Subject: Wireless probe for checking fibre connectors

Hello,

Our technicians check optical connectors in exchanges and street cabinets, one hand on the patch panel. They need a handheld, battery-powered inspection microscope that grades an end face to IEC 61300-3-35, shows pass or fail on itself and sends the picture by radio to a phone 2 m away. We expect to sell 4,000 a year as a middle-priced professional tool.

It must take our existing adapter tips. They fit over a 9.4 mm spigot, seat 5.2 mm behind its front end, have a slot for a 1 mm key, and carry an M11.5 x 0.5 external thread on the tail. The end face then stands 17.2 mm ahead of the spigot, within 0.5 mm either way. We want to see at least 0.9 mm of it across.

Focus should come by itself, with a way to trim it by finger, and must stay put when the power goes off. The other controls should be in reach of the same hand, in thin gloves. People lean on these tools: allow for 50 N sideways at the connector.

Without a tip it must fit a pouch with 230 x 65 x 45 mm of room, and weigh no more than 350 g. It should last an eight-hour shift at a test a minute, and recharge within six hours from a USB Micro-B plug. Our depot must be able to change the battery with one common hand tool and no loose screws. Use is from -10 to 40 °C, in dust but out of the rain. Dust must not reach the optics.

We assemble in house and have a general machine shop. Around us are the usual suppliers: castings, sheet metal, rubber and plastics moulding, springs, grinding, plating and anodising, circuit boards, and catalogue optics and motors.

Regards,
Product manager, test tools

## Design

**What the tips decide**

The end face lies 17.2 mm ahead of the spigot, so the objective needs a working distance longer than that. Pixels of 2.2 µm want about four times magnification to sample a fibre end finely. A 20 mm doublet with the sensor 98 mm behind it focuses 25 mm ahead and magnifies 98/25 = 3.9 times, or 0.56 µm a pixel. A 10 mm lens would halve the length, but it focuses only about 12.5 mm ahead and would have to sit inside the tip. I accept the long light path and put it in a slim neck, with the battery and main board in the grip behind. The whole is 207 mm long.

**Lighting a mirror**

A polished ferrule is a mirror. Lamps in a ring outside the 8 mm lens tube stand at least 4 mm off axis, and the middle of the face returns their light 4 mm off on the other side. That misses the 2.5 mm radius of the stop, so the face would look black. The light must come down the lens's own axis.

A lamp under the head board shines through a 6 mm condenser onto a half-mirror plate at 45 degrees. Light that passes straight through the plate dies in a blind bore with a conical end. The plate is bonded to one wall of its slot, so the milled wall sets its angle.

**Moving the lens, not the sensor**

Focusing with the sensor looks simpler, as no lens slides. But image movement grows with the square of magnification: 0.5 mm at the connector needs 0.5 x 3.9² = 7.6 mm at the sensor. Moving the lens is almost one for one, so 1 mm each way is enough.

The lens tube is 7.95 mm in diameter and runs in two short 8 mm lands, one in the nose and one about 75 mm back in the chassis. Clearance is 0.025 mm on the radius, and the long spacing keeps tilt small. A pressed-on acetal carriage joins the tube to the drive, and a 3 mm steel rod stops it turning.

**A wheel that only asks**

Automatic focus needs a motor. A finger wheel on the same screw would put the hand's torque on the fine thread: 2 N at a 9.3 mm radius is 19 mNm, enough to jam the carriage on its stops beyond the power of a 2 mNm motor to free it. So the wheel turns an encoder, and a 12 mm stepper follows it. The price is that there is no focus without power or if the motor fails.

The stepper's own M3 x 0.5 screw moves 0.5/20 = 0.025 mm a step. Its lead angle is about 3.4 degrees, low enough to hold by friction with the power off. It draws a square nut that floats in the carriage, so motor and slide need no exact alignment. A spring keeps carriage and nut on one thread flank: 0.08 N/mm x 8 to 10 mm gives about 0.65 to 0.8 N. With weight and drag the load is 1.2 N. At a friction coefficient of 0.2 that takes just under 0.5 mNm of the motor's 2.

**Keeping connector loads out of the glass**

Side load runs from the stainless nose into an aluminium barrel, and from there into a milled 6061 chassis 15 mm thick. Plastic shells could hold the optics directly, but then every lean on the grip would bend the light path. The chassis is milled and reamed, with its main bores in line. Five M2 screws hold it in the shells.

The nose is a separate turned piece, because tips wear on it and its key must be set to an angle. It is bonded into the barrel in a jig. The brass tip nut is trapped between nose shoulder and barrel and slides 9.5 mm.

**Keeping dust out of the glass**

With no tip fitted, a plain nose would leave the objective's front face open. A coated 8 mm window, 1 mm thick, is bonded into the nose 0.2 mm behind its front end, and the tube stops 0.3 mm short of it. The glass moves the focus 1 x (1 - 1/1.52) = 0.34 mm outward, so the lens is set back by 0.35 mm to keep the whole focus range.

At the tail, the tube's snout has a 0.15 mm gap round it in its bore. A foam ring in the chassis wall closes it. At about 10 kPa on 19 mm² and a friction coefficient of 0.5, the ring drags with about 0.1 N. The spring's weakest 0.65 N, less 0.22 N for the weight of the lens group, leaves 0.43 N to overcome that. The motor's load is 0.8 + 0.22 + 0.1 = 1.12 N before the slide's own slight friction, so the 1.2 N above still holds.

**A case for radio and gloves**

A metal case would enclose the antenna. PC-ABS V0 halves let the radio through, and 4,000 a year justifies injection moulds. The main walls are 2 mm, and the long sides draft by 1.5 to 4 degrees. Keys, lights and USB opening lie on the seam, so they need no side cores. A 1.2 mm TPE skin is moulded over the grip, where a glued sleeve could peel.

Capture and zoom keys lie on top for the thumb. The wheel is below them, with a scoop behind it for the forefinger. The power key sits on the main board at the tail, out of that hand's reach, so a long press on the capture key is to switch the probe on and off too. This takes a wake line in the head board's flex and a little standby current. The silicone keys press bought dome switches of 2.2 and 2.6 N. Clear polycarbonate guides carry the lights to the surface, and the largest shows the result at the front.

**Power and its door**

A shift needs 8 h x 0.6 W = 4.8 Wh. A bought 3.7 V, 1.8 Ah pouch cell holds 6.7 Wh. It lies in a well under its own door, beside its plug, so the boards stay covered during a change, but for the cell's socket. Two M2 screws with waisted shanks stay captive in the door and run into brass inserts. One 1.5 mm hex key opens it.

**Processes and bought parts**

Barrel, nose, lens tube and retainer are turned. The tube is also ground, because its fit sets the lens. Nut and wheel start as ribbed bar, so the grip costs no knurling. The keys are pressed silicone, and the slot seal, snout ring and cell pad are die-cut. Optics, sensor, motor, encoder, cell, switches and screws come from catalogues.

**Order of assembly**

1. Bond the objective and its retainer into the tube.
2. Stick the foam ring into the chassis and screw in the barrel. Add the carriage with its nut, the rod and the tube.
3. Bond the window into the nose, against a plug that sets its depth. Slip the tip nut over the nose and bond the nose into the barrel.
4. Fit spring and motor, then wheel and encoder.
5. Bond the splitter, seal its slot, and add condenser, sensor and head board.
6. Screw this unit into the lower shell. Add main board, keys and light guides, and close the upper shell.
7. Fit cell and door, then calibrate on a reference fibre.

Shell screws have a dry patch, as liquid thread locker can crack PC-ABS.

**Check against the brief**

- **Size:** met. 207 x 55 x 39 mm, measured over the keys, against 230 x 65 x 45.
- **Mass:** met at the design mass of 300 g against 350; first units to be weighed.
- **Tips:** met. Spigot (9.4 mm, 5.2 mm long), key (1 mm) and thread (M11.5 x 0.5) follow the given sizes.
- **Field:** met. The sensor's short side, about 4.28 mm, covers 4.28/3.9 = 1.10 mm against 0.9.
- **Focus range:** met at nominal focal length, with about 0.93 mm each way against 0.5. A 1 % error in focal length costs 0.3 mm of that, so the doublet is bought to within 1 %, which leaves about 0.6 mm. The spare 0.1 mm must cover the lengths of nose, barrel and tube and the doublet's own planes; those tolerances are still to be added up.
- **Automatic focus, finger trim and holding without power:** provided for; to be tested.
- **Grading to IEC 61300-3-35:** to be tested. The 5 mm stop gives an aperture of 2.5/25 = 0.1, which in blue light resolves 0.61 x 0.46/0.1 = 2.8 µm. Smaller defects show only as blurred spots, and digital zoom adds no detail. The standard counts single-mode defects from 2 µm, so sizing these stays open. It takes an aperture of 0.61 x 0.46/2 = 0.14, hence a 7 mm stop with a larger lens and tube, unless trials on known defects prove that contrast is enough.
- **50 N sideways:** the barrel's neck sees 50 x 59/56 = 53 MPa, far below the 276 MPa yield of 6061-T6. Its square corners raise that locally, so fatigue from repeated leaning must be worked out, and the corners rounded if need be. The bond and the shells are to be tested.
- **Eight-hour shift:** met at room temperature, 6.7 Wh against 4.8, if the first boards confirm the mean of 0.6 W. At -10 °C the cell gives less; to be tested.
- **Recharge in six hours:** estimated at four to five from a 0.5 A port; to be tested.
- **Battery change:** met, with one hex key and captive screws.
- **Dust:** the light path is closed by the nose window, the condenser, a film over the splitter slot, the sensor and the foam ring round the tube's snout. Only the tube's running clearance of 0.025 mm leads to the objective's front face. Fine dust can pass that, and if it does, the chassis land needs a wiper ring too. Dust on the outside of the window can be wiped off, and lies 17 mm out of focus. The shell seam overlaps only in part and has no gasket, and the wheel's window is open, so dust can reach the boards. To be tested, as are the window's glare and shift of focus, and the ring's drag down to -10 °C.
- **Controls in reach of the same hand:** met for the wheel and the capture and zoom keys, which lie within 18 mm of the probe's length. Switching on and off there needs the capture key's wake line, which isn't in the model yet. Until it is, the hand must shift to the power key, 121 mm behind the zoom key.
- **Radio at 2 m, pass or fail light, use in gloves and -10 to 40 °C:** to be tested.
- **Middle price:** not costed. The milled chassis and the motor focus are the obvious places to look.

design.py (build123d, millimetres) builds the pieces and their assembly, and ends with product, the parts list, where each made piece names the folder of its shop programs. Its other words: bodies: what moves as one, the first standing still; joins: how the copies of a body hold; joints: a tree, each at 0 in the pose drawn; holds_by: the pair that keeps a setting, or hand, or load; stops: copies that meet at the end of a range; couples: gears, screws, belts and cables; followers: pushed along until they touch; springs: their two ends; cables: drawn only; order: each copy with the way it comes from, and how far; show: about six seconds of the product at work; yearly: how many are made in a year; spec: the ratings, loads, sizes and flows of such a product; tools: tool points with their payload. Part 1 of 2:

FILE: design.py
"""Wireless fibre inspection probe. Housing, chassis and boards: x along the optical axis from the nose, y toward the keys, z = 0 on the seam."""
import math
from functools import cache

from build123d import *


# Housing. A half section is three rounds (y, z, r) joined by tangents: top corner, crease, belly corner.
WALL, SKIN, DRAFT, BELLY_DRAFT, REAR_LEAN = 2, 1.2, 1.5, 4, -4.5
HEAD = ((6.8, 2.6, 10.4), (-10, 5, 8), (-17, 0.3, 9.7))
FLARE = ((14, 15.5, 2.8), (-10, 4.6, 8), (-17, 0.3, 9.7))
GRIP = ((14, 15.5, 2.8), (-29.3, 13.8, 2.8), (-30.1, 13, 2.8))
ROWS = ((56.5, HEAD), (71.5, HEAD), (80, FLARE), (84, FLARE), (132, GRIP), (207, GRIP))
OVALS = ((39.7, 12.8, 12.8), (46.5, 16, 13))  # x, half height, half width of the nose cone
COLLAR = ((29.8, 0), (29.8, 7), (30, 10.2), (30.5, 10.7), (34.3, 10.7), (34.8, 10.1), (36, 10.1), (36.6, 10.7), (41, 10.7), (41, 0))
COLLAR_BORE = ((28, 0), (28, 7.4), (31, 7.4), (31.2, 7.1), (33, 7.1), (33.4, 8.5), (43, 8.5), (43, 0))
SKIN_X, CAP_X, CHAMFER_X, LENGTH = (82.4, 186), 187.8, 204.5, 207
GROOVE_X, GROOVE_W, GROOVE_DEPTH = 192.6, 1.3, 1.1
SCOOP_X, SCOOP_DEPTH = (90, 107), 1.8
# Outlines seen from the side: x, y, corner radius
WINDOW = ((64.6, -40, 0.3), (64.6, -14.5, 0.3), (79.2, -14.5, 0.3), (79.2, -40, 0.3))
SCOOP_GAP = ((88.3, -40, 1), (88.3, -21.5, 6), (108.7, -26.5, 2), (108.7, -40, 1))
BAND_GAP = ((140.5, -40, 0.5), (144.9, -32, 0.5), (156.6, -32, 0.5), (161, -40, 0.5))  # its flanks bevel the skin
GUIDE_SLOT = ((48.5, 25, 0.3), (50.9, 25, 0.3), (50.9, 13.1, 0.3), (48.5, 13.1, 0.3))
DOOR = ((119.3, -45, 1), (CAP_X + 0.2, -45, 1), (CAP_X + 0.2, 25, 1), (143, 25, 1), (143, 8, 1), (119.3, 3, 1))
CELL_WELL = ((132.7, -30.5, 1), (185.3, -30.5, 1), (185.3, 4.5, 1), (132.7, 4.5, 1))
FINGER_WELL = ((120.8, -16.8, 1), (136, -16.8, 1), (136, 2.3, 1), (120.8, 2.3, 1))  # round the cell's plug and its end
HATCH = ((125.3, -10, 1), (132.3, -10, 1), (132.3, 1.2, 1), (125.3, 1.2, 1))  # the cell's JST XH header stands through it
NAIL_NOTCH = ((150, 16, 1), (162, 16, 1), (162, 25, 1), (150, 25, 1))  # in the skin, under the door's edge
DECK_Z, WELL_Z, WELL_WALL, DOOR_GAP = 13.6, 3.8, 1.4, 0.2
LIPS = ((134, 184, -32.8), (85, 165, 15.22))  # from, to, lower y of the seam's tongues
LIP_W, LIP_H = 0.95, 1.2
# Case screws, all M2
NOSE_SCREWS, BODY_SCREW = ((49.3, 6), (49.3, -6)), (103.5, 0)
DOOR_SCREWS = ((125.3, -21), (174, 8.5))
CASE_SCREWS = ((199.5, -25.5), (123.8, -13.2), (183, 8.5))  # two lie under the door
BOARD_PINS, CHASSIS_REST = ((139, 11), (192, -27)), (103.5, -9)  # posts of the lower half
WELL_D, BOSS_D, CLEAR_D, INSERT_D, INSERT_L = 4.3, 6.6, 2.3, 3, 4
NOSE_SEAT, BODY_SEAT, CASE_SEAT, DOOR_SEAT = 10.2, 10.5, 1, 14.8
SHELL_SCREW_L, DOOR_SCREW_L = 6, 10
DOOR_FOOT, FOOT_D, KEEPER_L, WAIST_D, WAIST_L = 9.2, 4.9, 1.6, 1.4, 6.4  # the door's screws are waisted, and a short thread in the door keeps them
# Keys and lights
KEY_D, KEY_FLANGE, KEY_STEM, STEM_D, KEY_TRAVEL = 6, 0.8, 0.3, 3.4, 0.25  # silicone of 80 Shore A
CAPTURE_X, ZOOM_X, HEAD_KEY_Y, GUIDE_X = 64.5, 76.5, 14.8, 49.7
POWER_X, POWER_KEY_Y, PIPE_XS, PIPE_Y, PIPE_D = 197.5, 15.8, (171, 177), 15.1, 2.5
USB_Y, USB_CUTS = 4, ((8.4, 3.4, 4), (12.6, 9, 1))  # width, height, depth: opening for a USB Micro-B socket, recess for the plug's grip
# Boards
MAIN_TOP, MAIN_T, HEAD_T, SWITCH_H = -1.3, 1.6, 1.2, 1.5
MAIN_OUTLINE = ((114, -9.5), (120.5, -9.5), (120.5, -28.5), (131, -30.8), (204.2, -30.8), (204.2, 14.2), (114, 14.2))
HEAD_OUTLINE = ((47.7, -3.5), (57, -6.8), (108, -6.8), (108, 6.8), (57, 6.8), (47.7, 3.5))
HEAD_SCREW_XS, HOME_X, WHEEL_PADS, PAD_PITCH = (56, 91), 86, (65.6, 5.2), 3.6
SENSOR_PLUG, HEAD_PLUG, MOTOR_PLUG, CELL_PLUG, PLUG_PITCH, FLEX_X = (118.5, 0), (132.5, 8.2), (128, -23), (128.3, -4.4), 2.5, 103.5
# Optical chassis
CHASSIS_X, CHASSIS_T, LAND_Y, BRIDGE_Y, BACK_Y, BELLY_Y, CUTTER_R = (42, 108), 15, 11, 10.4, 9.6, -6.5, 2.6
WHEEL_Y, LUG_X, LUG_END, LUG_CHAMFER, WALL_X, SLIDE_BAY, BAY_END, BAY_FLOOR = -17, (62.3, 65.3), -22.3, 3.2, 79, (80.5, 88.5), 8.8, -5.5
CHASSIS = ((CHASSIS_X[0], -7), (44, -8.5), (53, -8.5), (55, BELLY_Y), (LUG_X[0], BELLY_Y), (LUG_X[0], LUG_END), (LUG_X[1], LUG_END), (LUG_X[1], BELLY_Y),
           (WALL_X, BELLY_Y), (WALL_X, -19), (85.5, -19), (88, -21), (96, -21), (102, -25.2), (CHASSIS_X[1], -25.2), (CHASSIS_X[1], BACK_Y), (95, BACK_Y), (93, LAND_Y),
           (89, LAND_Y), (88, BRIDGE_Y), (80, BRIDGE_Y), (78, BACK_Y), (60.5, BACK_Y), (58.5, LAND_Y), (54, LAND_Y), (51, 8.5), (44, 8.5), (CHASSIS_X[0], 7))
SOCKET_D, SOCKET_THREAD_L, SOCKET_L, SPRING_BORE, ROD_D, ROD_L, ROD_SEAT_D, ROD_SEAT_L, ROD_Y = 11, 8.2, 9, 5.5, 3, 26, 2.98, 6, -10.3
# The lens tube runs on two short lands, one in the nose and one in the chassis; its snout slides clear in a bore, where a foam ring shuts out dust
TUBE_BORE, CLEAR_BORE, NOSE_LAND_L, CHASSIS_LAND_X, SNOUT_D, SNOUT_END, SNOUT_BORE, SNOUT_BORE_END = 8, 8.2, 7, 75, 6, 91.5, 6.3, 92.8
RING_D, RING_L, RING_SEAT_L = 7.9, 1, 1.3  # the ring goes in through the tube's bore, and lies clear of the carriage
SPLITTER, SPLITTER_X, SLOT_W, SEAL_LAP, SEAL_T, TRAP_Y = (10, 0.5, 7), 97, 2.6, 2, 0.25, -6.5  # the lamp's bore runs on past the plate, as a light trap
SENSOR_D, SENSOR_DEPTH, HOME_D, M16_DEPTH = 10, 1.5, 4.5, 4
MOTOR_EARS, SENSOR_EARS = ((6.55, -4.6), (-6.55, 4.6)), ((5.5, -4.7), (-5.5, 4.7))  # y, z of the M1.6 screws, from each axis
LENS_D, LENS_SEAT_D, STOP_D = 6, 6.05, 5
OBJECTIVE, CONDENSER, CONDENSER_Y = (2.6, 0.5), (1.4, 1.1), 4.4  # rim and dome of each lens
# Round pieces, each along its own z from its front end
NOSE_L, NOSE_D, SPIGOT_D, SPIGOT_L, SHOULDER_D, SHOULDER_Z, KEY_W = 30, 9.7, 9.4, 5.2, 10.4, 6.8, 1
KEY_ROOT, KEY_RELIEF = 4.6, 1.5  # a flat each side of the key keeps its flanks square
NUT_X, NUT_D, NUT_L, NUT_RIBS, NUT_BORE, NUT_FLANGE, NUT_MOUTH = 9.2, 13, 8.5, 36, 9.8, 1.4, 11.9
NUT_THREAD, NUT_THREAD_L, FINE_PITCH = 11.5, 6, 0.5
BARREL_X, BARREL_D, BARREL_LINE = 17.8, 14, 7.9
NOSE_SEAT_D, BARREL_BORE, BARREL_THREAD_L, NECK_D, NECK_L = 9.75, 8.4, 7.4, 10.2, 1.1
TUBE_X, TUBE_D, TUBE_SEAT_L, TAIL_D, RETAINER_L = 2.5, 7.95, 6.45, 7.06, 3.5
GLASS_X, GLASS_D, GLASS_T = 0.2, 7.95, 1  # the nose's window; the tube stops 0.3 short of it
# Focus: the stepper's M3 screw draws a floating nut, on which a spring keeps the carriage; the wheel turns an encoder, and the stepper follows it
CARRIAGE_L, WEB_Z, WEB_T, CARRIAGE_BORE, FLAG_Y, FOCUS_TRAVEL = 6, 1.5, 3, 7, 8.3, 1
LEAD_D, LEAD_L, DRIVE_NUT_W, DRIVE_NUT_T, POCKET_W, POCKET_L = 3, 27, 5.5, 1.8, 6, 2.8  # a DIN 562 square nut
SPRING_D, SPRING_WIRE, SPRING_COILS, SPRING_FREE = 5, 0.35, 16, 31  # 0.65 to 0.8 N
WHEEL_X, WHEEL_D, WHEEL_L, WHEEL_RIBS, FLUTES, FLUTE_D, FLUTE_DEPTH, RIB_DEPTH = 65.8, 18.6, 12.6, 72, 8, 3, 0.5, 0.25
WHEEL_BORE, WHEEL_RECESS_D, WHEEL_RECESS_L, WHEEL_SET_D, SET_ANGLE = 6.02, 7.6, 2, 3, -45
ENCODER, BUSH_D, BUSH_PITCH, BUSH_L, SHAFT_D, SHAFT_L, SHAFT_FLAT, TAG_L, TAG_Y, TAG_PITCH = (9.5, 9.5, 5), 7, 0.75, 5, 6, 15, 1.5, 2.5, 2.5, 2.5
BARREL_L, CARRIAGE_X = CHASSIS_X[0] - BARREL_X, SLIDE_BAY[0] + FOCUS_TRAVEL
TAIL_Z, TUBE_L = CARRIAGE_X - TUBE_X, SNOUT_END - TUBE_X
SPRING_L, OVERRUN = CHASSIS_X[1] - CARRIAGE_X - WEB_Z - WEB_T, POCKET_L - DRIVE_NUT_T
CELL, CELL_AT, PAD, PAD_R, PAD_Y = (51.5, 34, 10), (159, -13), (36, 8, 2.5), 2, -6  # the pad lies clear of the cell's middle, which swells
ROLL = math.degrees(math.atan2(GRIP[0][1] - GRIP[1][1], GRIP[0][0] - GRIP[1][0]))  # the sides close in toward the belly
SIDE = Pos(0, *GRIP[0][:2]) * Rot(ROLL, 0, 0) * Pos(0, 0, GRIP[0][2])  # the flat side of the dark moulding
ON_BASE = (Align.CENTER, Align.CENTER, Align.MIN)
SUB = Mode.SUBTRACT

NOSE = ((SHOULDER_D / 2, 0), (SHOULDER_D / 2, SHOULDER_Z), (NOSE_D / 2, SHOULDER_Z), (NOSE_D / 2, NOSE_L - 0.6), (NOSE_D / 2 - 0.25, NOSE_L))
NUT = ((NUT_D / 2 - 0.3, 0), (NUT_D / 2, 0.3), (NUT_D / 2, NUT_L - 0.5), (NUT_D / 2 - 0.5, NUT_L))
BARREL = ((BARREL_D / 2 - 1, 0), (BARREL_D / 2, 0.8), (BARREL_D / 2, BARREL_L), (SOCKET_D / 2, BARREL_L),
          (SOCKET_D / 2, BARREL_L + BARREL_THREAD_L - 0.4), (SOCKET_D / 2 - 0.4, BARREL_L + BARREL_THREAD_L))
TUBE = ((TUBE_D / 2 - 0.3, 0), (TUBE_D / 2, 0.3), (TUBE_D / 2, TAIL_Z), (TAIL_D / 2, TAIL_Z), (TAIL_D / 2, TAIL_Z + CARRIAGE_L - 0.6),
        (SNOUT_D / 2, TAIL_Z + CARRIAGE_L), (SNOUT_D / 2, TUBE_L - 0.3), (SNOUT_D / 2 - 0.3, TUBE_L))
WHEEL = ((WHEEL_D / 2 - 0.8, 0), (WHEEL_D / 2, 0.6), (WHEEL_D / 2, WHEEL_L - 0.6), (WHEEL_D / 2 - 0.8, WHEEL_L))
MIRROR = Pos(SPLITTER_X, 0) * Rot(0, 0, 45)  # the splitter's coated face, which lies on one wall of its slot
SLOT = MIRROR * Pos(0, -SLOT_W / 2)


def along_x(x, y=0, z=0, turn=0):
    return Pos(x, y, z) * Rot(turn, 0, 0) * Plane.YZ.location


def along_y(x, y, z=0):
    return Pos(x, y, z) * Rot(-90, 0, 0)


def rod(place, d, length):
    return place * Solid.make_cylinder(d / 2, length)


def drilled(place, d, length):
    """A hole that ends in the drill's point."""
    return place * turned(((d / 2, 0), (d / 2, length), (0.01, length + 0.3 * d)))


def post(at, z0, z1, d, draft=0.6):
    """A boss or well of diameter d at z0, which widens upward."""
    return Pos(*at, z0) * Solid.make_cone(d / 2, d / 2 + (z1 - z0) * math.tan(math.radians(draft)), z1 - z0)


def prism(corners, z0, z1, draft=1, grow=0):
    """An outline raised from z0 to z1, which widens upward by its draft."""
    with BuildPart() as block:
        with BuildSketch(Plane.XY.offset(z0)):
            with BuildLine():
                FilletPolyline(*[c[:2] for c in corners], radius=[c[2] for c in corners], close=True)
            make_face()
            if grow:
                offset(amount=grow)
        extrude(amount=z1 - z0, dir=(0, 0, 1), taper=-draft)
    return block.part


def turned(outline, bore=0):
    """A round piece from its outline (r, z) and a plain bore."""
    with BuildPart() as piece:
        with BuildSketch(Plane.XZ):
            Polygon(*outline, (bore / 2, outline[-1][1]), (bore / 2, outline[0][1]), align=None)
        revolve(axis=Axis.Z)
    return piece.part


def half_round(outline):
    with BuildPart() as half:
        with BuildSketch():
            Polygon(*outline, align=None)
        revolve(axis=Axis.X, revolution_arc=180)
    return half.part


def oval(x, high, wide, lean=0):
    """Half an ellipse, in as many arcs as a section has."""
    cuts = (0, 10, 68, 105, 118, 135, 174, 180)
    arcs = [Edge.make_ellipse(high, wide, Plane.YZ, a, b) for a, b in zip(cuts, cuts[1:])]
    return Pos(x) * Rot(0, lean, 0) * Wire([*arcs, Edge.make_line(arcs[-1] @ 1, arcs[0] @ 0)])


def section(x, grow=0, lean=0):
    """The upper half of the dark moulding at x, grown all round, on a plane that leans for draft."""
    (x0, before), (x1, after) = next(pair for pair in zip(ROWS, ROWS[1:]) if x <= pair[1][0])
    rounds = [[u + (v - u) * (x - x0) / (x1 - x0) for u, v in zip(a, b)] for a, b in zip(before, after)]
    tangents = [math.atan2(z1 - z0, y1 - y0) % math.tau - math.acos((r0 - r1) / math.hypot(y1 - y0, z1 - z0)) for (y0, z0, r0), (y1, z1, r1) in zip(rounds, rounds[1:])]
    turns = [math.radians(DRAFT), *tangents, math.radians(180 - BELLY_DRAFT)]
    arcs = [[(y + (r + grow) * math.cos(k), z + (r + grow) * math.sin(k)) for k in (a, (a + b) / 2, b)] for (y, z, r), a, b in zip(rounds, turns, turns[1:])]
    top, belly = [(y + z * math.tan(k), 0) for (y, z), k in ((arcs[0][0], turns[0]), (arcs[-1][2], turns[-1]))]
    edges = [e for last, arc in zip([top, *(a[2] for a in arcs)], arcs) for e in (Edge.make_line(last, arc[0]), Edge.make_three_point_arc(*arc))]
    return Pos(x) * Rot(0, lean, 0) * Plane.YZ.location * Wire([*edges, Edge.make_line(arcs[-1][2], belly), Edge.make_line(belly, top)])


def ruled(*sections):
    return Solid.make_loft(sections, ruled=True)


def scoop(deeper=0):
    """The forefinger's hollow; deeper, the bulge that it makes inside."""
    x0, x1 = SCOOP_X
    saddle = Solid.make_loft([Pos(0, dip) * section(x, -deeper) for x, dip in ((x0 - 0.5, -0.5), ((x0 + x1) / 2, SCOOP_DEPTH), (x1 + 0.5, -0.5))])
    return prism(((x0, -40, 1), (x0, -22.7 + deeper, 4.5), (x1, -26.9 + deeper, 1), (x1, -40, 1)), -1, 17) - saddle


@cache
def dark_body():
    return ruled(oval(*OVALS[0], lean=1), oval(*OVALS[1]), *[section(x) for x, _ in ROWS[:-1]], section(CAP_X + 2))


@cache
def blue_body():
    """The skin's outside, with the gaps where the dark moulding shows."""
    x0, x1 = SKIN_X
    with BuildPart() as body:
        add(ruled(section(x0, SKIN / 2, 2), section(x0 + 0.6, SKIN, 2), section(ROWS[3][0], SKIN, 2), section(ROWS[4][0], SKIN),
                  section(x1 - 0.6, SKIN, -DRAFT), section(x1, SKIN / 2, -DRAFT)))
        add([prism(SCOOP_GAP, -1, 22, 2), prism(BAND_GAP, 0, 22, 9)], mode=SUB)
    return body.part


@cache
def room():
    """The hollow of a half; where the housing swells, it lags so that the wall stays even."""
    lag = Pos(0.8, 0, 0)
    with BuildPart() as hollow:
        add(ruled(oval(41.5, 11.3, 11, lean=1), oval(47.2, 14.2, 11.1), *[lag * section(x, -WALL) for x, _ in ROWS[:-1]], section(CAP_X + 2, -WALL, 1),
                  section(CAP_X + 3.2, SKIN - 2.2, 1), section(CHAMFER_X - 0.9, SKIN - 2.2, REAR_LEAN), section(LENGTH - 2.1, -2.3, REAR_LEAN)))
        add(scoop(1.8), mode=SUB)
        add(half_round(COLLAR_BORE))
    return hollow.part


def seam_holes():
    """Key, light and USB openings, shared by both halves."""
    keys = [rod(along_y(x, 13), KEY_D + 0.4, 8) for x in (CAPTURE_X, ZOOM_X, POWER_X)]
    pipes = [rod(along_y(x, 13), PIPE_D + 0.2, 8) for x in PIPE_XS]
    usb = [prism([(LENGTH + dx, USB_Y + dy * w / 2, 0.5) for dx, dy in ((-deep, -1), (2, -1), (2, 1), (-deep, 1))], -h / 2, h / 2, -1) for w, h, deep in USB_CUTS]
    return [*keys, *pipes, *usb]


def wells(places, seat, foot):
    """Screw wells down to a seat, with their clearance holes."""
    return [cut for at in places for cut in (post(at, seat, 22, WELL_D), post(at, foot - 0.5, seat, CLEAR_D))]


def lips(play=0):
    """The tongues at the seam; with play, their rebates."""
    return [Pos(x0 - play, y - play, -LIP_H - play) * Solid.make_box(x1 - x0 + 2 * play, LIP_W + 2 * play, 2 * (LIP_H + play)) for x0, x1, y in LIPS]


@cache
def shell_features(upper):
    """A half, drawn above the seam: bosses and walls inside it, cuts from outside, and holes from inside."""
    half = CHASSIS_T / 2
    inside = [post(at, half, 14, BOSS_D) for at in NOSE_SCREWS]
    outside = [prism(WINDOW, 0, 20), prism(GUIDE_SLOT, 0, 20), *wells(NOSE_SCREWS, NOSE_SEAT, half)]
    outside.append(SIDE * Pos(0, 0, SKIN - GROOVE_DEPTH) * prism([(GROOVE_X + dx * GROOVE_W / 2, y, 0.3) for dx, y in ((-1, -55), (1, -55), (1, 10), (-1, 10))], 0, 3, 3))
    if not upper:
        foot = MAIN_T - MAIN_TOP
        inside += [post(at, foot, 19, BOSS_D - 0.6) for at in CASE_SCREWS] + [post(CHASSIS_REST, half, 19, 4.6)]
        inside += [step for at in BOARD_PINS for step in (post(at, foot, 19, 2.9), post(at, foot - MAIN_T - 0.8, foot, 2))]
        pins = [pin for at in CASE_SCREWS for pin in (rod(Pos(*at, foot), INSERT_D, INSERT_L + 1), post(at, foot, 14.5, 2.5, -0.6))]
        return inside, outside, [*pins, post(CHASSIS_REST, half, 13.2, 2.2, -0.6)]
    inside += [prism(DOOR, DECK_Z - 1.8, 22, grow=1.8), *[prism(well, WELL_Z - WELL_WALL, DECK_Z, grow=WELL_WALL) for well in (CELL_WELL, FINGER_WELL)], post(BODY_SCREW, half, 19, BOSS_D)]
    inside += [post(at, 0, 19, BOSS_D) for at in CASE_SCREWS]
    inside += [boss for at in DOOR_SCREWS for boss in (post(at, DOOR_FOOT - INSERT_L - 2.2, DECK_Z, 6), post(at, DOOR_FOOT - 1.6, DECK_Z, FOOT_D + 3))]
    outside += [prism(DOOR, DECK_Z, 22), prism(CELL_WELL, WELL_Z, 15), prism(FINGER_WELL, WELL_Z, 15), prism(HATCH, WELL_Z - WELL_WALL - 0.5, 15, 2)]
    outside += [*wells([BODY_SCREW], BODY_SEAT, half), *wells(CASE_SCREWS, CASE_SEAT, MAIN_TOP)]
    outside += [cut for at in DOOR_SCREWS for cut in (post(at, DOOR_FOOT, 15, FOOT_D + 0.5), rod(Pos(*at, DOOR_FOOT - INSERT_L - 1), INSERT_D, INSERT_L + 1))]
    return inside, [*outside, bead(1)], lips(0.2)

def bead(more=0):
    """The channel in the deck that ties the blue skin together behind the dark band; more opens it at its sides."""
    x0, x1, front, back, rim = 136, 166, -33.4 - more, CELL_WELL[0][1] - 0.2 + more, -31.5
    return prism([(x, y, 0.2) for x, y in ((x0, front), (x0 + 2, front), (x0 + 2, rim), (x1 - 2, rim), (x1 - 2, front), (x1, front), (x1, back), (x0, back))], DECK_Z - 1, DECK_Z + more, 0)


@cache
def shell_outside(upper):
    """A half before it is hollowed."""
    with BuildPart() as solid:
        add([dark_body(), half_round(COLLAR)])
        add(ruled(section(CAP_X, SKIN, 1), section(CHAMFER_X, SKIN, REAR_LEAN), section(LENGTH, -1.5, REAR_LEAN)))
        add(scoop(), mode=SUB)
        add(below_seam(upper))
        add(shell_features(upper)[1], mode=SUB)
    return solid.part


def below_seam(upper):
    """The upper half's bosses reach down to the main board; the lower half's tongues reach into the upper."""
    return [rod(Pos(*at, MAIN_TOP), BOSS_D - 0.6, 2) for at in CASE_SCREWS] if upper else lips()


@cache
def shell_inside(upper):
    inside, _, pins = shell_features(upper)
    with BuildPart() as hollow:
        add(room())
        add(inside, mode=SUB)
        add([*pins, *seam_holes()])
    return hollow.part


def shell(upper):
    with BuildPart() as half:
        add(shell_outside(upper))
        add(shell_inside(upper), mode=SUB)
    return half.part


def make_upper_shell():
    return shell(True)


def make_lower_shell():
    """It mirrors the upper half, without a door."""
    return mirror(shell(False), Plane.XY)

@cache
def skin_outside(upper):
    with BuildPart() as skin:
        add(blue_body())
        if upper:
            add([prism(DOOR, DECK_Z, 22), prism(NAIL_NOTCH, DECK_Z - 1.6, 15, 3), post(BODY_SCREW, BODY_SEAT, 22, WELL_D)], mode=SUB)
    return skin.part


def make_upper_skin():
    with BuildPart() as skin:
        add(skin_outside(True))
        add([dark_body(), *seam_holes()], mode=SUB)
        add(bead())
    return skin.part


def make_lower_skin():
    with BuildPart() as skin:
        add(skin_outside(False))
        add([dark_body(), *seam_holes()], mode=SUB)
    return mirror(skin.part, Plane.XY)


@cache
def door_part(body):
    """What of a body lies within the door's outline, less the screw wells."""
    with BuildPart() as piece:
        add(body())
        add(prism(DOOR, DECK_Z, 22, -1, -DOOR_GAP), mode=Mode.INTERSECT)
        add([post(at, DOOR_SEAT, 22, WELL_D) for at in DOOR_SCREWS], mode=SUB)
    return piece.part


def door_outside():
    with BuildPart() as solid:
        add([door_part(dark_body), *[post(at, DOOR_FOOT, DECK_Z, FOOT_D) for at in DOOR_SCREWS]])
        add([rod(Pos(*at, DOOR_SEAT - KEEPER_L), 2, KEEPER_L) for at in DOOR_SCREWS], mode=SUB)
    return solid.part


def door_inside():
    with BuildPart() as hollow:
        add(door_part(room))
        add([post(at, DECK_Z, 19, BOSS_D) for at in DOOR_SCREWS], mode=SUB)
        add([rod(Pos(*at, DOOR_FOOT), CLEAR_D, DOOR_SEAT - KEEPER_L - DOOR_FOOT) for at in DOOR_SCREWS])
    return hollow.part


def make_door():
    with BuildPart() as door:
        add(door_outside())
        add(door_inside(), mode=SUB)
    return door.part


def make_door_skin():
    with BuildPart() as skin:
        add(door_part(blue_body))
        add(dark_body(), mode=SUB)
    return skin.part


def milled(corners):
    """An outline whose inside corners leave room for the cutter."""
    with BuildSketch() as outline:
        Polygon(*corners, align=None)
        offset(amount=CUTTER_R)
        offset(amount=-CUTTER_R)
    return outline.sketch


def bay_outline():
    with BuildSketch() as outline:
        with Locations((SLIDE_BAY[0], BAY_END)):
            RectangleRounded(SLIDE_BAY[1] - SLIDE_BAY[0], 40, CUTTER_R, align=(Align.MIN, Align.MAX))
    return outline.sketch


def slot_outline(lap=0):
    """The splitter's slot; with a lap, the seal over it."""
    with BuildSketch() as outline:
        SlotCenterToCenter(SPLITTER[0], SLOT_W + 2 * lap)
    return outline.sketch


def tapped_depth(seat):
    """Of the blind hole for a shell screw: a pitch and a half beyond its tip."""
    return CHASSIS_T / 2 - seat + SHELL_SCREW_L + 0.6


def make_chassis():
    (front, rear), half, wall = CHASSIS_X, CHASSIS_T / 2, SLIDE_BAY[1]
    with BuildPart() as chassis:
        extrude(milled(CHASSIS), amount=half, both=True)
        extrude(Pos(0, 0, BAY_FLOOR) * bay_outline(), amount=CHASSIS_T, dir=(0, 0, 1), mode=SUB)
        with BuildSketch(Plane.YZ.offset(LUG_X[0])):  # the encoder's lug
            with Locations((LUG_END, half), (LUG_END, -half)):
                RegularPolygon(LUG_CHAMFER, 4)
            with Locations((WHEEL_Y, 0)):
                Circle(BUSH_D / 2)
        extrude(amount=LUG_X[1] - LUG_X[0], mode=SUB)
        add([rod(along_x(front), SOCKET_D, SOCKET_THREAD_L), rod(along_x(front), SOCKET_D - FINE_PITCH, SOCKET_L)], mode=SUB)
        add([drilled(along_x(front), CLEAR_BORE, CHASSIS_LAND_X - front), rod(along_x(front), TUBE_BORE, CARRIAGE_X - front)], mode=SUB)
        add([drilled(along_x(wall - 1), SNOUT_BORE, SNOUT_BORE_END - wall + 1), rod(along_x(wall - 1), TUBE_BORE, RING_SEAT_L + 1), rod(along_x(wall), STOP_D, rear - wall), rod(along_x(rear - SENSOR_DEPTH), SENSOR_D, SENSOR_DEPTH)], mode=SUB)
        add([rod(along_x(wall - 1, y), d, rear - wall + 1) for y, d in ((WHEEL_Y, SPRING_BORE), (ROD_Y, ROD_SEAT_D))], mode=SUB)
        add(rod(along_x(wall + ROD_SEAT_L, ROD_Y), ROD_D + 0.1, rear - wall), mode=SUB)
        extrude(SLOT * Pos(0, 0, SPLITTER[2] / 2) * slot_outline(), amount=CHASSIS_T, dir=(0, 0, -1), mode=SUB)
        add(drilled(along_y(SPLITTER_X, LAND_Y) * Rot(180, 0, 0), STOP_D, LAND_Y - TRAP_Y), mode=SUB)
        add([rod(along_y(SPLITTER_X, CONDENSER_Y), LENS_SEAT_D, LAND_Y), rod(along_y(HOME_X, 6), HOME_D, LAND_Y)], mode=SUB)
        add([rod(Rot(flip, 0, 0) * Pos(*at, half - tapped_depth(NOSE_SEAT)), 2, half) for at in NOSE_SCREWS for flip in (0, 180)], mode=SUB)
        add(rod(Pos(*BODY_SCREW, half - tapped_depth(BODY_SEAT)), 2, half), mode=SUB)
        add([rod(along_y(x, LAND_Y - M16_DEPTH), 1.6, M16_DEPTH) for x in HEAD_SCREW_XS], mode=SUB)
        add([rod(along_x(rear - M16_DEPTH, y, z), 1.6, M16_DEPTH) for y, z in rear_screws()], mode=SUB)
    return chassis.part


def make_slot_seal():
    """Black self-adhesive film."""
    with BuildPart() as seal:
        extrude(slot_outline(SEAL_LAP), amount=SEAL_T)
    return seal.part


def make_snout_ring():
    """Self-adhesive foam, drawn as it sits round the snout; it is cut 0.2 tighter."""
    return turned(((RING_D / 2, 0), (RING_D / 2, RING_L)), SNOUT_D)


def rear_screws():
    return [(WHEEL_Y + y, z) for y, z in MOTOR_EARS] + list(SENSOR_EARS)


def key_outline():
    """The tip's spigot with its key, before the key's roots are squared."""
    with BuildSketch() as outline:
        Circle(SPIGOT_D / 2)
        Rectangle(SHOULDER_D / 2 + 1, KEY_W, align=(Align.MIN, Align.CENTER))
        fillet(outline.vertices().filter_by_position(Axis.X, 1, SPIGOT_D / 2), 0.8)
    return outline.sketch


def make_nose():
    with BuildPart() as nose:
        add(turned(NOSE, TUBE_BORE))
        add(drilled(Pos(0, 0, NOSE_L) * Rot(180, 0, 0), CLEAR_BORE, NOSE_L - NOSE_LAND_L), mode=SUB)
        with BuildSketch():
            Circle(SHOULDER_D)
            add(key_outline(), mode=SUB)
        extrude(amount=SPIGOT_L, mode=SUB)
        with BuildSketch(Plane.YZ.offset(KEY_ROOT)):
            with GridLocations(KEY_W + KEY_RELIEF, 0, 2, 1):
                SlotCenterToCenter(2 * SPIGOT_L, KEY_RELIEF, rotation=90)
        extrude(amount=2, mode=SUB)
    return nose.part


def ribbed(d, ribs, flutes=0):
    """The section of a drawn bar with straight ribs."""
    with BuildSketch() as bar:
        Circle(d / 2)
        with PolarLocations(d / 2, ribs, 180 / ribs):
            Rectangle(RIB_DEPTH * math.sqrt(2), RIB_DEPTH * math.sqrt(2), rotation=45, mode=SUB)
        if flutes:
            with PolarLocations((d + FLUTE_D) / 2 - FLUTE_DEPTH, flutes):
                Circle(FLUTE_D / 2, mode=SUB)
    return bar.sketch


def make_tip_nut():
    with BuildPart() as nut:
        extrude(ribbed(NUT_D, NUT_RIBS), amount=NUT_L)
        add(turned(NUT, NUT_BORE), mode=Mode.INTERSECT)
        Cylinder((NUT_THREAD - FINE_PITCH) / 2, NUT_L - NUT_FLANGE, align=ON_BASE, mode=SUB)
        Cylinder(NUT_THREAD / 2, NUT_THREAD_L, align=ON_BASE, mode=SUB)
        Cone(NUT_MOUTH / 2, 0, NUT_MOUTH / 2, align=ON_BASE, mode=SUB)
    return nut.part


def make_barrel():
    with BuildPart() as barrel:
        add(turned(BARREL, BARREL_BORE))
        Cylinder(NOSE_SEAT_D / 2, NOSE_L - BARREL_X, align=ON_BASE, mode=SUB)
        with Locations((0, 0, BARREL_LINE)):
            add(turned(((BARREL_D, -0.25), (BARREL_D, 0.25)), BARREL_D - 0.3), mode=SUB)
        add(turned(((SOCKET_D, BARREL_L), (SOCKET_D, BARREL_L + NECK_L)), NECK_D), mode=SUB)
    return barrel.part


def make_lens_tube():
    """The tail's diamond knurl, which bites into the carriage, is drawn plain"""
    with BuildPart() as tube:
        add(turned(TUBE, STOP_D))
        Cylinder(LENS_SEAT_D / 2, TUBE_SEAT_L, align=ON_BASE, mode=SUB)
    return tube.part


def make_retainer():
    return turned(((LENS_D / 2, 0), (LENS_D / 2, RETAINER_L)), STOP_D)


def nut_pocket():
    """The drive nut floats in it, but can't turn."""
    return prism([(WHEEL_Y + u * POCKET_W / 2, v * POCKET_W / 2, 0.2) for u, v in ((-1, -1), (1, -1), (1, 1), (-1, 1))], 0, POCKET_L, -1)


def make_carriage():
    """A web with the tube's boss, the nut's box and the home sensor's flag."""
    with BuildPart() as carriage:
        with BuildSketch(Plane.XY.offset(WEB_Z)):
            Rectangle(-WHEEL_Y, 8, align=(Align.MAX, Align.CENTER))
            Rectangle(FLAG_Y, 5, align=(Align.MIN, Align.CENTER))
        extrude(amount=WEB_T, taper=1)
        with BuildSketch(Plane.XY.offset(WEB_Z), mode=Mode.PRIVATE) as boss:
            Circle(5)
        with BuildSketch(Plane.XY.offset(WEB_Z), mode=Mode.PRIVATE) as box:
            with Locations((WHEEL_Y, 0)):
                RectangleRounded(POCKET_W + 3, POCKET_W + 3, 1.5)
        for outline, high in ((boss, CARRIAGE_L - WEB_Z), (box, WEB_T)):
            extrude(outline.sketch, amount=high, taper=1)
            extrude(outline.sketch, amount=-WEB_Z, taper=1)
        add([nut_pocket(), *[rod(Pos(y, 0), d, CARRIAGE_L) for y, d in ((0, CARRIAGE_BORE), (ROD_Y, ROD_D + 0.3), (WHEEL_Y, LEAD_D + 0.7))]], mode=SUB)
    return carriage.part


def make_focus_wheel():
    with BuildPart() as wheel:
        extrude(ribbed(WHEEL_D, WHEEL_RIBS, FLUTES), amount=WHEEL_L)
        add(turned(WHEEL, WHEEL_BORE), mode=Mode.INTERSECT)
        Cylinder(WHEEL_RECESS_D / 2, WHEEL_RECESS_L, align=ON_BASE, mode=SUB)
        add(rod(along_y(0, 0, WHEEL_L / 2), WHEEL_SET_D, WHEEL_D), mode=SUB)
    return wheel.part


def make_preload_spring():
    return turned(((SPRING_D / 2, 0), (SPRING_D / 2, SPRING_L)), SPRING_D - 2 * SPRING_WIRE)


def key(height):
    with BuildPart() as button:
        Cylinder(KEY_D / 2, height, align=ON_BASE)
        fillet(button.edges().sort_by(Axis.Z)[-1], 0.8)
        add([rod(Pos(0, 0, -KEY_FLANGE), KEY_D + 1.6, KEY_FLANGE), rod(Pos(0, 0, -KEY_FLANGE - KEY_STEM), STEM_D, KEY_STEM)])
    return button.part


def make_capture_key():
    return key(4.9)


def make_low_key():
    return key(3.8)


def make_result_guide():
    with BuildPart() as guide:
        with BuildSketch():
            with BuildLine():
                Polyline((14, -8.9), (13.2, -8.9), (13.2, -3), (13.4, -2.5), (13.4, 2.5), (13.2, 3), (13.2, 8.9), (14, 8.9))
                ThreePointArc((14, 8.9), (17.3, 0), (14, -8.9))
            make_face()
        extrude(amount=2.2)
        with Locations((13.4, 0, 2.2)):  # tab behind the wall
            Box(1.1, 5, 1.5, align=(Align.MIN, Align.CENTER, Align.MIN))
    return guide.part


def make_light_pipe():
    return turned(((2, -0.6), (2, 0), (PIPE_D / 2, 0), (PIPE_D / 2 - 0.03, WALL + SKIN)))


def make_cell_pad():
    with BuildPart() as pad:
        with BuildSketch():
            RectangleRounded(*PAD[:2], PAD_R)
        extrude(amount=PAD[2])
    return pad.part


def board(outline, thickness, holes, d):
    with BuildPart() as bare:
        with BuildSketch() as plan:
            Polygon(*outline, align=None)
            fillet(plan.vertices(), 1)
            with Locations(*holes):
                Circle(d / 2, mode=SUB)
        extrude(amount=thickness)
    return bare.part


def make_main_board():
    return board(MAIN_OUTLINE, MAIN_T, CASE_SCREWS + BOARD_PINS, 2.2)


def make_head_board():
    return board(HEAD_OUTLINE, HEAD_T, [(x, 0) for x in HEAD_SCREW_XS], 1.8)


# Bought pieces
def lens(rim, dome):
    """One glass with a flat back, also for the cemented doublet"""
    with BuildPart() as glass:
        with BuildSketch(Plane.XZ):
            with BuildLine():
                TangentArc((0, rim + dome), (LENS_D / 2, rim), tangent=(1, 0))
                Polyline((LENS_D / 2, rim), (LENS_D / 2, 0), (0, 0), (0, rim + dome))
            make_face()
        revolve(axis=Axis.Z)
    return glass.part


def seated(rim, dome):
    """From a lens's flat face to the shoulder on which its dome rests."""
    return rim + dome * (1 - (STOP_D / LENS_D) ** 2)


def make_splitter():
    with BuildPart() as plate:
        Box(*SPLITTER, align=(Align.CENTER, Align.MAX, Align.CENTER))
    return plate.part


def make_image_sensor():
    with BuildPart() as module:
        Box(15, 14, 1, align=ON_BASE)
        add([rod(Pos(*at), 1.9, 1) for at in SENSOR_EARS], mode=SUB)
        with Locations((0, 0, -0.45)):
            Box(6.2, 7.4, 0.9)
        with Locations((0, 0, 1.75)):
            Box(13, 4, 1.5)
    return module.part


def make_motor():
    with BuildPart() as motor:
        with BuildSketch():
            SlotCenterPoint((0, 0), MOTOR_EARS[0], 3.6)
            with Locations(*MOTOR_EARS):
                Circle(0.9, mode=SUB)
        extrude(amount=0.8)
        Cylinder(6, 10.8, align=ON_BASE)
        with Locations((-6.2, 0, 8)):  # terminals
            Box(1.6, 5, 4)
        Cylinder(LEAD_D / 2, 8, align=ON_BASE, mode=SUB)
    return motor.part


def make_drive_nut():
    with BuildPart() as nut:
        Box(DRIVE_NUT_W, DRIVE_NUT_W, DRIVE_NUT_T, align=ON_BASE)
        Hole(LEAD_D / 2)
    return nut.part


def make_encoder():
    with BuildPart() as encoder:
        Box(*ENCODER, align=(Align.CENTER, Align.CENTER, Align.MAX))
        Cylinder(BUSH_D / 2, BUSH_L, align=ON_BASE)
        Cylinder(SHAFT_D / 2, BUSH_L, align=ON_BASE, mode=SUB)
        with Locations(*[(TAG_Y, k * TAG_PITCH, -ENCODER[2]) for k in (-1, 0, 1)]):
            Box(0.3, 1, TAG_L, align=(Align.CENTER, Align.CENTER, Align.MAX))
    return encoder.part


def make_encoder_shaft():
    with BuildPart() as shaft:
        Cylinder(SHAFT_D / 2, SHAFT_L, align=ON_BASE)
        with Locations((0, SHAFT_FLAT, BUSH_L + 2)):
            Box(SHAFT_D, SHAFT_D, SHAFT_L, align=(Align.CENTER, Align.MIN, Align.MIN), mode=SUB)
    return shaft.part


def make_cell():
    with BuildPart() as cell:
        Box(*CELL, align=ON_BASE)
        fillet(cell.edges().filter_by(Axis.X), 3)
    return cell.part


def switch(size, button_d):
    """A dome switch's body; its button stands on the face z = 0."""
    with BuildPart() as body:
        Box(*size, align=(Align.CENTER, Align.CENTER, Align.MAX))
        add(rod(Pos(0, 0, -0.55), button_d, 1), mode=SUB)
    return body.part


def switch_button(d):
    return turned(((d / 2, -0.3), (d / 2, 0.5)))


def socket_screw(d, length, head_d, key_af):
    with BuildPart() as screw:
        add(turned(((d / 2, -length), (d / 2, 0), (head_d / 2, 0), (head_d / 2, d - 0.2), (head_d / 2 - 0.2, d)) if head_d else ((d / 2, -length), (d / 2, 0))))
        with BuildSketch(screw.faces().sort_by(Axis.Z)[-1]):
            RegularPolygon(key_af / 2, 6, major_radius=False)
        extrude(amount=-0.55 * d, mode=SUB)
    return screw.part

def captive_screw():
    with BuildPart() as screw:
        add(socket_screw(2, DOOR_SCREW_L, 3.8, 1.5))
        add(turned(((2, -WAIST_L), (2, 0)), WAIST_D), mode=SUB)
    return screw.part


POSE = Pos(0, 0, SKIN - (Rot(ROLL, 0, 0) * Pos(0, GRIP[0][0], -GRIP[0][1])).position.Z + GRIP[0][2]) * Rot(ROLL, 0, 0)


def at(*point):
    return [round(v, 3) for v in (POSE * Pos(*point)).position]


def way(*vector):
    return [round(v, 5) for v in (Rot(ROLL, 0, 0) * Pos(*vector)).position]


REAR_X, SWITCH_Y = CHASSIS_X[1], LAND_Y + HEAD_T + SWITCH_H - 0.5
OBJECTIVE_X = TUBE_X + TUBE_SEAT_L - seated(*OBJECTIVE)
POWER_SWITCH = along_y(POWER_X, POWER_KEY_Y - KEY_FLANGE - KEY_STEM - 0.5, MAIN_TOP + 0.7)
KNOB = along_x(WHEEL_X, WHEEL_Y, turn=SET_ANGLE)

if __name__ == "__main__":
    m2x6, m2x8, m16x4 = socket_screw(2, SHELL_SCREW_L, 3.8, 1.5), socket_screw(2, 8, 3.8, 1.5), socket_screw(1.6, 4, 3, 1.5)
    insert, low_key, pipe = turned(((INSERT_D / 2, -INSERT_L), (INSERT_D / 2, 0)), 2), make_low_key(), make_light_pipe()
    key_switch, key_button = switch((5.2, 5.2, SWITCH_H - 0.5), 2), switch_button(2)
    assembly = Compound(children=[
        POSE * make_lower_shell(),  # Lower shell-1
        POSE * make_lower_skin(),  # Lower skin-1
        POSE * make_upper_shell(),  # Upper shell-1
        POSE * make_upper_skin(),  # Upper skin-1
        POSE * make_door(),  # Battery door-1
        POSE * make_door_skin(),  # Door skin-1
        POSE * make_chassis(),  # Chassis-1
        POSE * along_x(BARREL_X) * make_barrel(),  # Barrel-1
        POSE * along_x(0) * make_nose(),  # Nose-1
        POSE * along_x(GLASS_X) * turned(((GLASS_D / 2, 0), (GLASS_D / 2, GLASS_T))),  # Nose window-1
        POSE * along_x(NUT_X) * make_tip_nut(),  # Tip nut-1
        POSE * along_x(TUBE_X) * make_lens_tube(),  # Lens tube-1
        POSE * along_x(OBJECTIVE_X) * lens(*OBJECTIVE),  # Objective-1
        POSE * along_x(OBJECTIVE_X - RETAINER_L) * make_retainer(),  # Lens retainer-1
        POSE * along_x(CARRIAGE_X) * make_carriage(),  # Carriage-1
        POSE * along_x(CARRIAGE_X + OVERRUN, WHEEL_Y) * make_drive_nut(),  # Drive nut-1

        POSE * along_x(REAR_X - ROD_L, ROD_Y) * turned(((1.2, 0), (ROD_D / 2, 0.3), (ROD_D / 2, ROD_L - 0.3), (1.2, ROD_L))),  # Guide rod-1
        POSE * along_x(REAR_X - SPRING_L, WHEEL_Y) * make_preload_spring(),  # Preload spring-1
        POSE * along_x(REAR_X, WHEEL_Y) * make_motor(),  # Focus motor-1
        POSE * along_x(REAR_X, WHEEL_Y) * turned(((LEAD_D / 2, -LEAD_L), (LEAD_D / 2, 8))),  # Focus screw-1
        POSE * along_x(LUG_X[0], WHEEL_Y) * make_encoder(),  # Wheel encoder-1
        POSE * KNOB * Pos(0, 0, LUG_X[0] - WHEEL_X) * make_encoder_shaft(),  # Encoder shaft-1
        POSE * KNOB * make_focus_wheel(),  # Focus wheel-1
        POSE * KNOB * along_y(0, SHAFT_FLAT + 5, WHEEL_L / 2) * socket_screw(WHEEL_SET_D, 5, 0, 1.5),  # Wheel set screw-1
        POSE * MIRROR * make_splitter(),  # Beam splitter-1
        POSE * SLOT * Pos(0, 0, -CHASSIS_T / 2 - SEAL_T) * make_slot_seal(),  # Slot seal-1
        POSE * along_x(SLIDE_BAY[1] + RING_SEAT_L - RING_L) * make_snout_ring(),  # Snout ring-1
        POSE * along_y(SPLITTER_X, CONDENSER_Y + seated(*CONDENSER)) * Rot(180, 0, 0) * lens(*CONDENSER),  # Condenser-1
        POSE * along_x(REAR_X) * make_image_sensor(),  # Image sensor-1
        POSE * along_y(0, LAND_Y) * make_head_board(),  # Head board-1
        POSE * Pos(0, 0, MAIN_TOP - MAIN_T) * make_main_board(),  # Main board-1
        *[POSE * along_x(REAR_X + grip, y, z) * m16x4 for grip, (y, z) in zip((0.8, 0.8, 1, 1), rear_screws())],  # Small screw
        *[POSE * along_y(x, LAND_Y + HEAD_T) * m16x4 for x in HEAD_SCREW_XS],  # Small screw
        *[POSE * along_y(x, SWITCH_Y) * key_switch for x in (CAPTURE_X, ZOOM_X)],  # Key switch
        *[POSE * along_y(x, SWITCH_Y) * key_button for x in (CAPTURE_X, ZOOM_X)],  # Key switch button
        POSE * POWER_SWITCH * switch((3.5, 1.4, 2.9), 1),  # Power switch-1
        POSE * POWER_SWITCH * switch_button(1),  # Power switch button-1
        POSE * along_y(CAPTURE_X, HEAD_KEY_Y) * make_capture_key(),  # Capture key-1
        *[POSE * along_y(x, y) * low_key for x, y in ((ZOOM_X, HEAD_KEY_Y), (POWER_X, POWER_KEY_Y))],  # Low key
        POSE * along_x(GUIDE_X - 1.1) * make_result_guide(),  # Result light guide-1
        *[POSE * along_y(x, PIPE_Y) * pipe for x in PIPE_XS],  # Light pipe
        POSE * Pos(*CELL_AT, WELL_Z) * make_cell(),  # Cell-1
        POSE * SIDE * Pos(CELL_AT[0], PAD_Y - GRIP[0][0], -WALL - PAD[2]) * make_cell_pad(),  # Cell pad-1
        *[POSE * Pos(*p, MAIN_TOP - MAIN_T) * insert for p in CASE_SCREWS],  # Insert
        *[POSE * Pos(*p, DOOR_FOOT) * insert for p in DOOR_SCREWS],  # Insert
        *[POSE * Pos(*p, seat) * m2x6 for p, seat in zip((*NOSE_SCREWS, BODY_SCREW), (NOSE_SEAT, NOSE_SEAT, BODY_SEAT))],  # Shell screw
        *[POSE * Pos(*p, -NOSE_SEAT) * Rot(180, 0, 0) * m2x6 for p in NOSE_SCREWS],  # Shell screw
        *[POSE * Pos(*p, DOOR_SEAT) * captive_screw() for p in DOOR_SCREWS],  # Door screw
        *[POSE * Pos(*p, CASE_SEAT) * m2x8 for p in CASE_SCREWS],  # Case screw
    ])

DARK, BLUE = "#34374a plastic", "#4f8db5 plastic"
UP, DOWN, FRONT, REAR, TOP, BELLY = way(0, 0, 1), way(0, 0, -1), way(-1, 0, 0), way(1, 0, 0), way(0, 1, 0), way(0, -1, 0)
SET_WAY = way(0, math.cos(math.radians(90 + SET_ANGLE)), math.sin(math.radians(90 + SET_ANGLE)))
PER_MM, FEED = 360 / FINE_PITCH, (-FOCUS_TRAVEL - OVERRUN, FOCUS_TRAVEL)  # in front, the nut runs on clear of the stopped carriage
NUT_SLIDE = NUT_X + NUT_L - NUT_FLANGE - SHOULDER_Z
KEYS = {"capture": ("Capture key-1", "Key switch button-1", "Key switch-1", at(CAPTURE_X, HEAD_KEY_Y, 0)),
        "zoom": ("Low key-1", "Key switch button-2", "Key switch-2", at(ZOOM_X, HEAD_KEY_Y, 0)),
        "power": ("Low key-2", "Power switch button-1", "Power switch-1", at(POWER_X, POWER_KEY_Y, 0))}


def made(folder, material, finish, **more):
    return {"folder": folder, "material": material, "finish": finish, **more}


def bought(name, material, finish, grams):
    return {"bought": name, "material": material, "finish": finish, "grams": grams}


def put(*copies, by, travel=30):
    return {"put": list(copies), "from": by, "travel": travel}


def each(name, numbers, by, travel=30):
    return put(*[f"{name}-{n}" for n in numbers], by=by, travel=travel)


def thread(male, d, pitch, z0, z1):
    return [{"male": male, "d": d, "pitch": pitch, "from": [0, 0, z0], "to": [0, 0, z1]}]


def lead(d, colour, *points):
    return {"d": d, "finish": f"{colour} plastic", "through": [["frame", at(*p), way(*heading)] for p, heading in points]}


MOTOR = "stepper motor 12 mm, two-phase, 20 steps, 40 ohm, 3.3 V 0.55 W, 2 mNm, with thrust bearing and M3 x 0.5 lead screw 27 long"
ROTARY = "rotary encoder 9 mm, 30 detents, 15 pulses, bush M7 x 0.75, 6 mm metal shaft with flat, 15 long"
KEY_SWITCH, SIDE_SWITCH = "tactile switch 5.2 x 5.2 x 1.5, surface mount, 2.6 N", "tactile switch 3.5 x 2.9, side push, surface mount, 2.2 N"
product = {
    "name": "Wireless fibre inspection probe",
    "yearly": 4000,
    "pieces": {
        "Lower shell": made("lower_shell", "PC-ABS V0", DARK),
        "Upper shell": made("upper_shell", "PC-ABS V0", DARK),
        "Battery door": made("door", "PC-ABS V0", DARK),
        "Lower skin": made("lower_skin", "TPE", BLUE),
        "Upper skin": made("upper_skin", "TPE", BLUE),
        "Door skin": made("door_skin", "TPE", BLUE),
        "Chassis": made("chassis", "aluminium 6061-T6", "black anodised", threads=[
            {"male": False, "d": SOCKET_D, "pitch": FINE_PITCH, "from": [CHASSIS_X[0], 0, 0], "to": [CHASSIS_X[0] + SOCKET_THREAD_L, 0, 0]},
            {"male": False, "d": BUSH_D, "pitch": BUSH_PITCH, "from": [LUG_X[0], WHEEL_Y, 0], "to": [LUG_X[1], WHEEL_Y, 0]}]),
        "Barrel": made("barrel", "aluminium 6061-T6", "black anodised", threads=thread(True, SOCKET_D, FINE_PITCH, BARREL_L + NECK_L, BARREL[-1][1])),
        "Nose": made("nose", "stainless steel 303", "stainless steel"),
        "Tip nut": made("tip_nut", "brass C360", "dark grey nickel"),
        "Lens tube": made("lens_tube", "brass C360", "blackened brass"),
        "Lens retainer": made("retainer", "brass C360", "blackened brass"),
        "Carriage": made("carriage", "acetal (POM)", "white plastic"),
        "Slot seal": made("slot_seal", "PET", "black plastic"),
        "Snout ring": made("snout_ring", "foam", "black foam"),
        "Focus wheel": made("focus_wheel", "aluminium 6063-T6", "aluminium"),
        "Preload spring": made("preload_spring", "stainless steel 304", "stainless steel"),
        "Capture key": made("capture_key", "silicone", "#d8d8d2 plastic"),
        "Low key": made("low_key", "silicone", "#d8d8d2 plastic"),
        "Result light guide": made("result_guide", "PC", "clear"),
        "Light pipe": made("light_pipe", "PC", "clear"),
        "Cell pad": made("cell_pad", "foam", "black foam"),
        "Main board": made("main_board", "FR4", "green plastic"),
        "Head board": made("head_board", "FR4", "green plastic"),
        "Objective": bought("achromatic doublet 6 mm, f 20 mm within 1 %, coated 400-700 nm", "glass", "clear glass", 0.2),
        "Nose window": bought("window 8 mm, 1 mm thick, both faces coated 400-700 nm", "glass", "clear glass", 0.12),
        "Condenser": bought("condenser lens 6 mm, plano-convex, f 6 mm, dense flint glass, flat face ground as a diffuser", "glass", "clear glass", 0.15),
        "Beam splitter": bought("plate beam splitter 10 x 7 x 0.5, 50:50 at 45 degrees, back anti-reflection coated", "glass", "clear glass", 0.09),
        "Image sensor": bought("CMOS camera module without lens, 5 megapixels of 2.2 um, 2.8 V 0.3 W, 24-way flex", "FR4", "black plastic", 1),
        "Focus motor": bought(MOTOR, "steel", "zinc steel", 5),
        "Focus screw": {**bought(MOTOR, "stainless steel", "stainless steel", 1.6), "threads": thread(True, LEAD_D, FINE_PITCH, -LEAD_L, -1)},
        "Drive nut": {**bought("square nut M3, DIN 562", "brass", "brass", 0.35), "threads": thread(False, LEAD_D, FINE_PITCH, 0, DRIVE_NUT_T)},
        "Wheel encoder": {**bought(ROTARY, "zinc", "zinc steel", 2), "threads": thread(True, BUSH_D, BUSH_PITCH, 0, BUSH_L)},
        "Encoder shaft": bought(ROTARY, "aluminium", "aluminium", 1),
        "Cell": bought("lithium polymer pouch cell 103450, 3.7 V, 1800 mAh, with protection board, thermistor and JST XH plug on 50 mm leads", "foil pouch, lithium polymer", "silver foil", 35),
        "Key switch": bought(KEY_SWITCH, "pa6", "black plastic", 0.1),
        "Key switch button": bought(KEY_SWITCH, "pom", "grey plastic", 0.004),
        "Power switch": bought(SIDE_SWITCH, "pa6", "black plastic", 0.05),
        "Power switch button": bought(SIDE_SWITCH, "pom", "grey plastic", 0.001),
        "Guide rod": {"bought": "ISO2338 3x26"},
        "Wheel set screw": {"bought": "ISO4026 M3x5"},
        "Small screw": {"bought": "ISO4762 M1.6x4"},
        "Shell screw": {"bought": "ISO4762 M2x6", "finish": "stainless steel"},
        "Door screw": {**bought("captive socket cap screw M2 x 10, waisted shank", "stainless steel", "stainless steel", 0.3), "threads": thread(True, 2, 0.4, -WAIST_L, -DOOR_SCREW_L)},
        "Case screw": {"bought": "ISO4762 M2x8", "finish": "stainless steel"},
        "Insert": {"bought": "INSERT M2x4"},
    },
    "bodies": {
        "frame": ["Lower shell-1"],
        "nut": ["Tip nut-1"],
        "wheel": ["Encoder shaft-1", "Focus wheel-1", "Wheel set screw-1"],
        "spindle": ["Focus screw-1"],
        "drive nut": ["Drive nut-1"],
        "lens": ["Lens tube-1", "Objective-1", "Lens retainer-1", "Carriage-1"],
        **{name: [cap, button] for name, (cap, button, _, _) in KEYS.items()},
    },
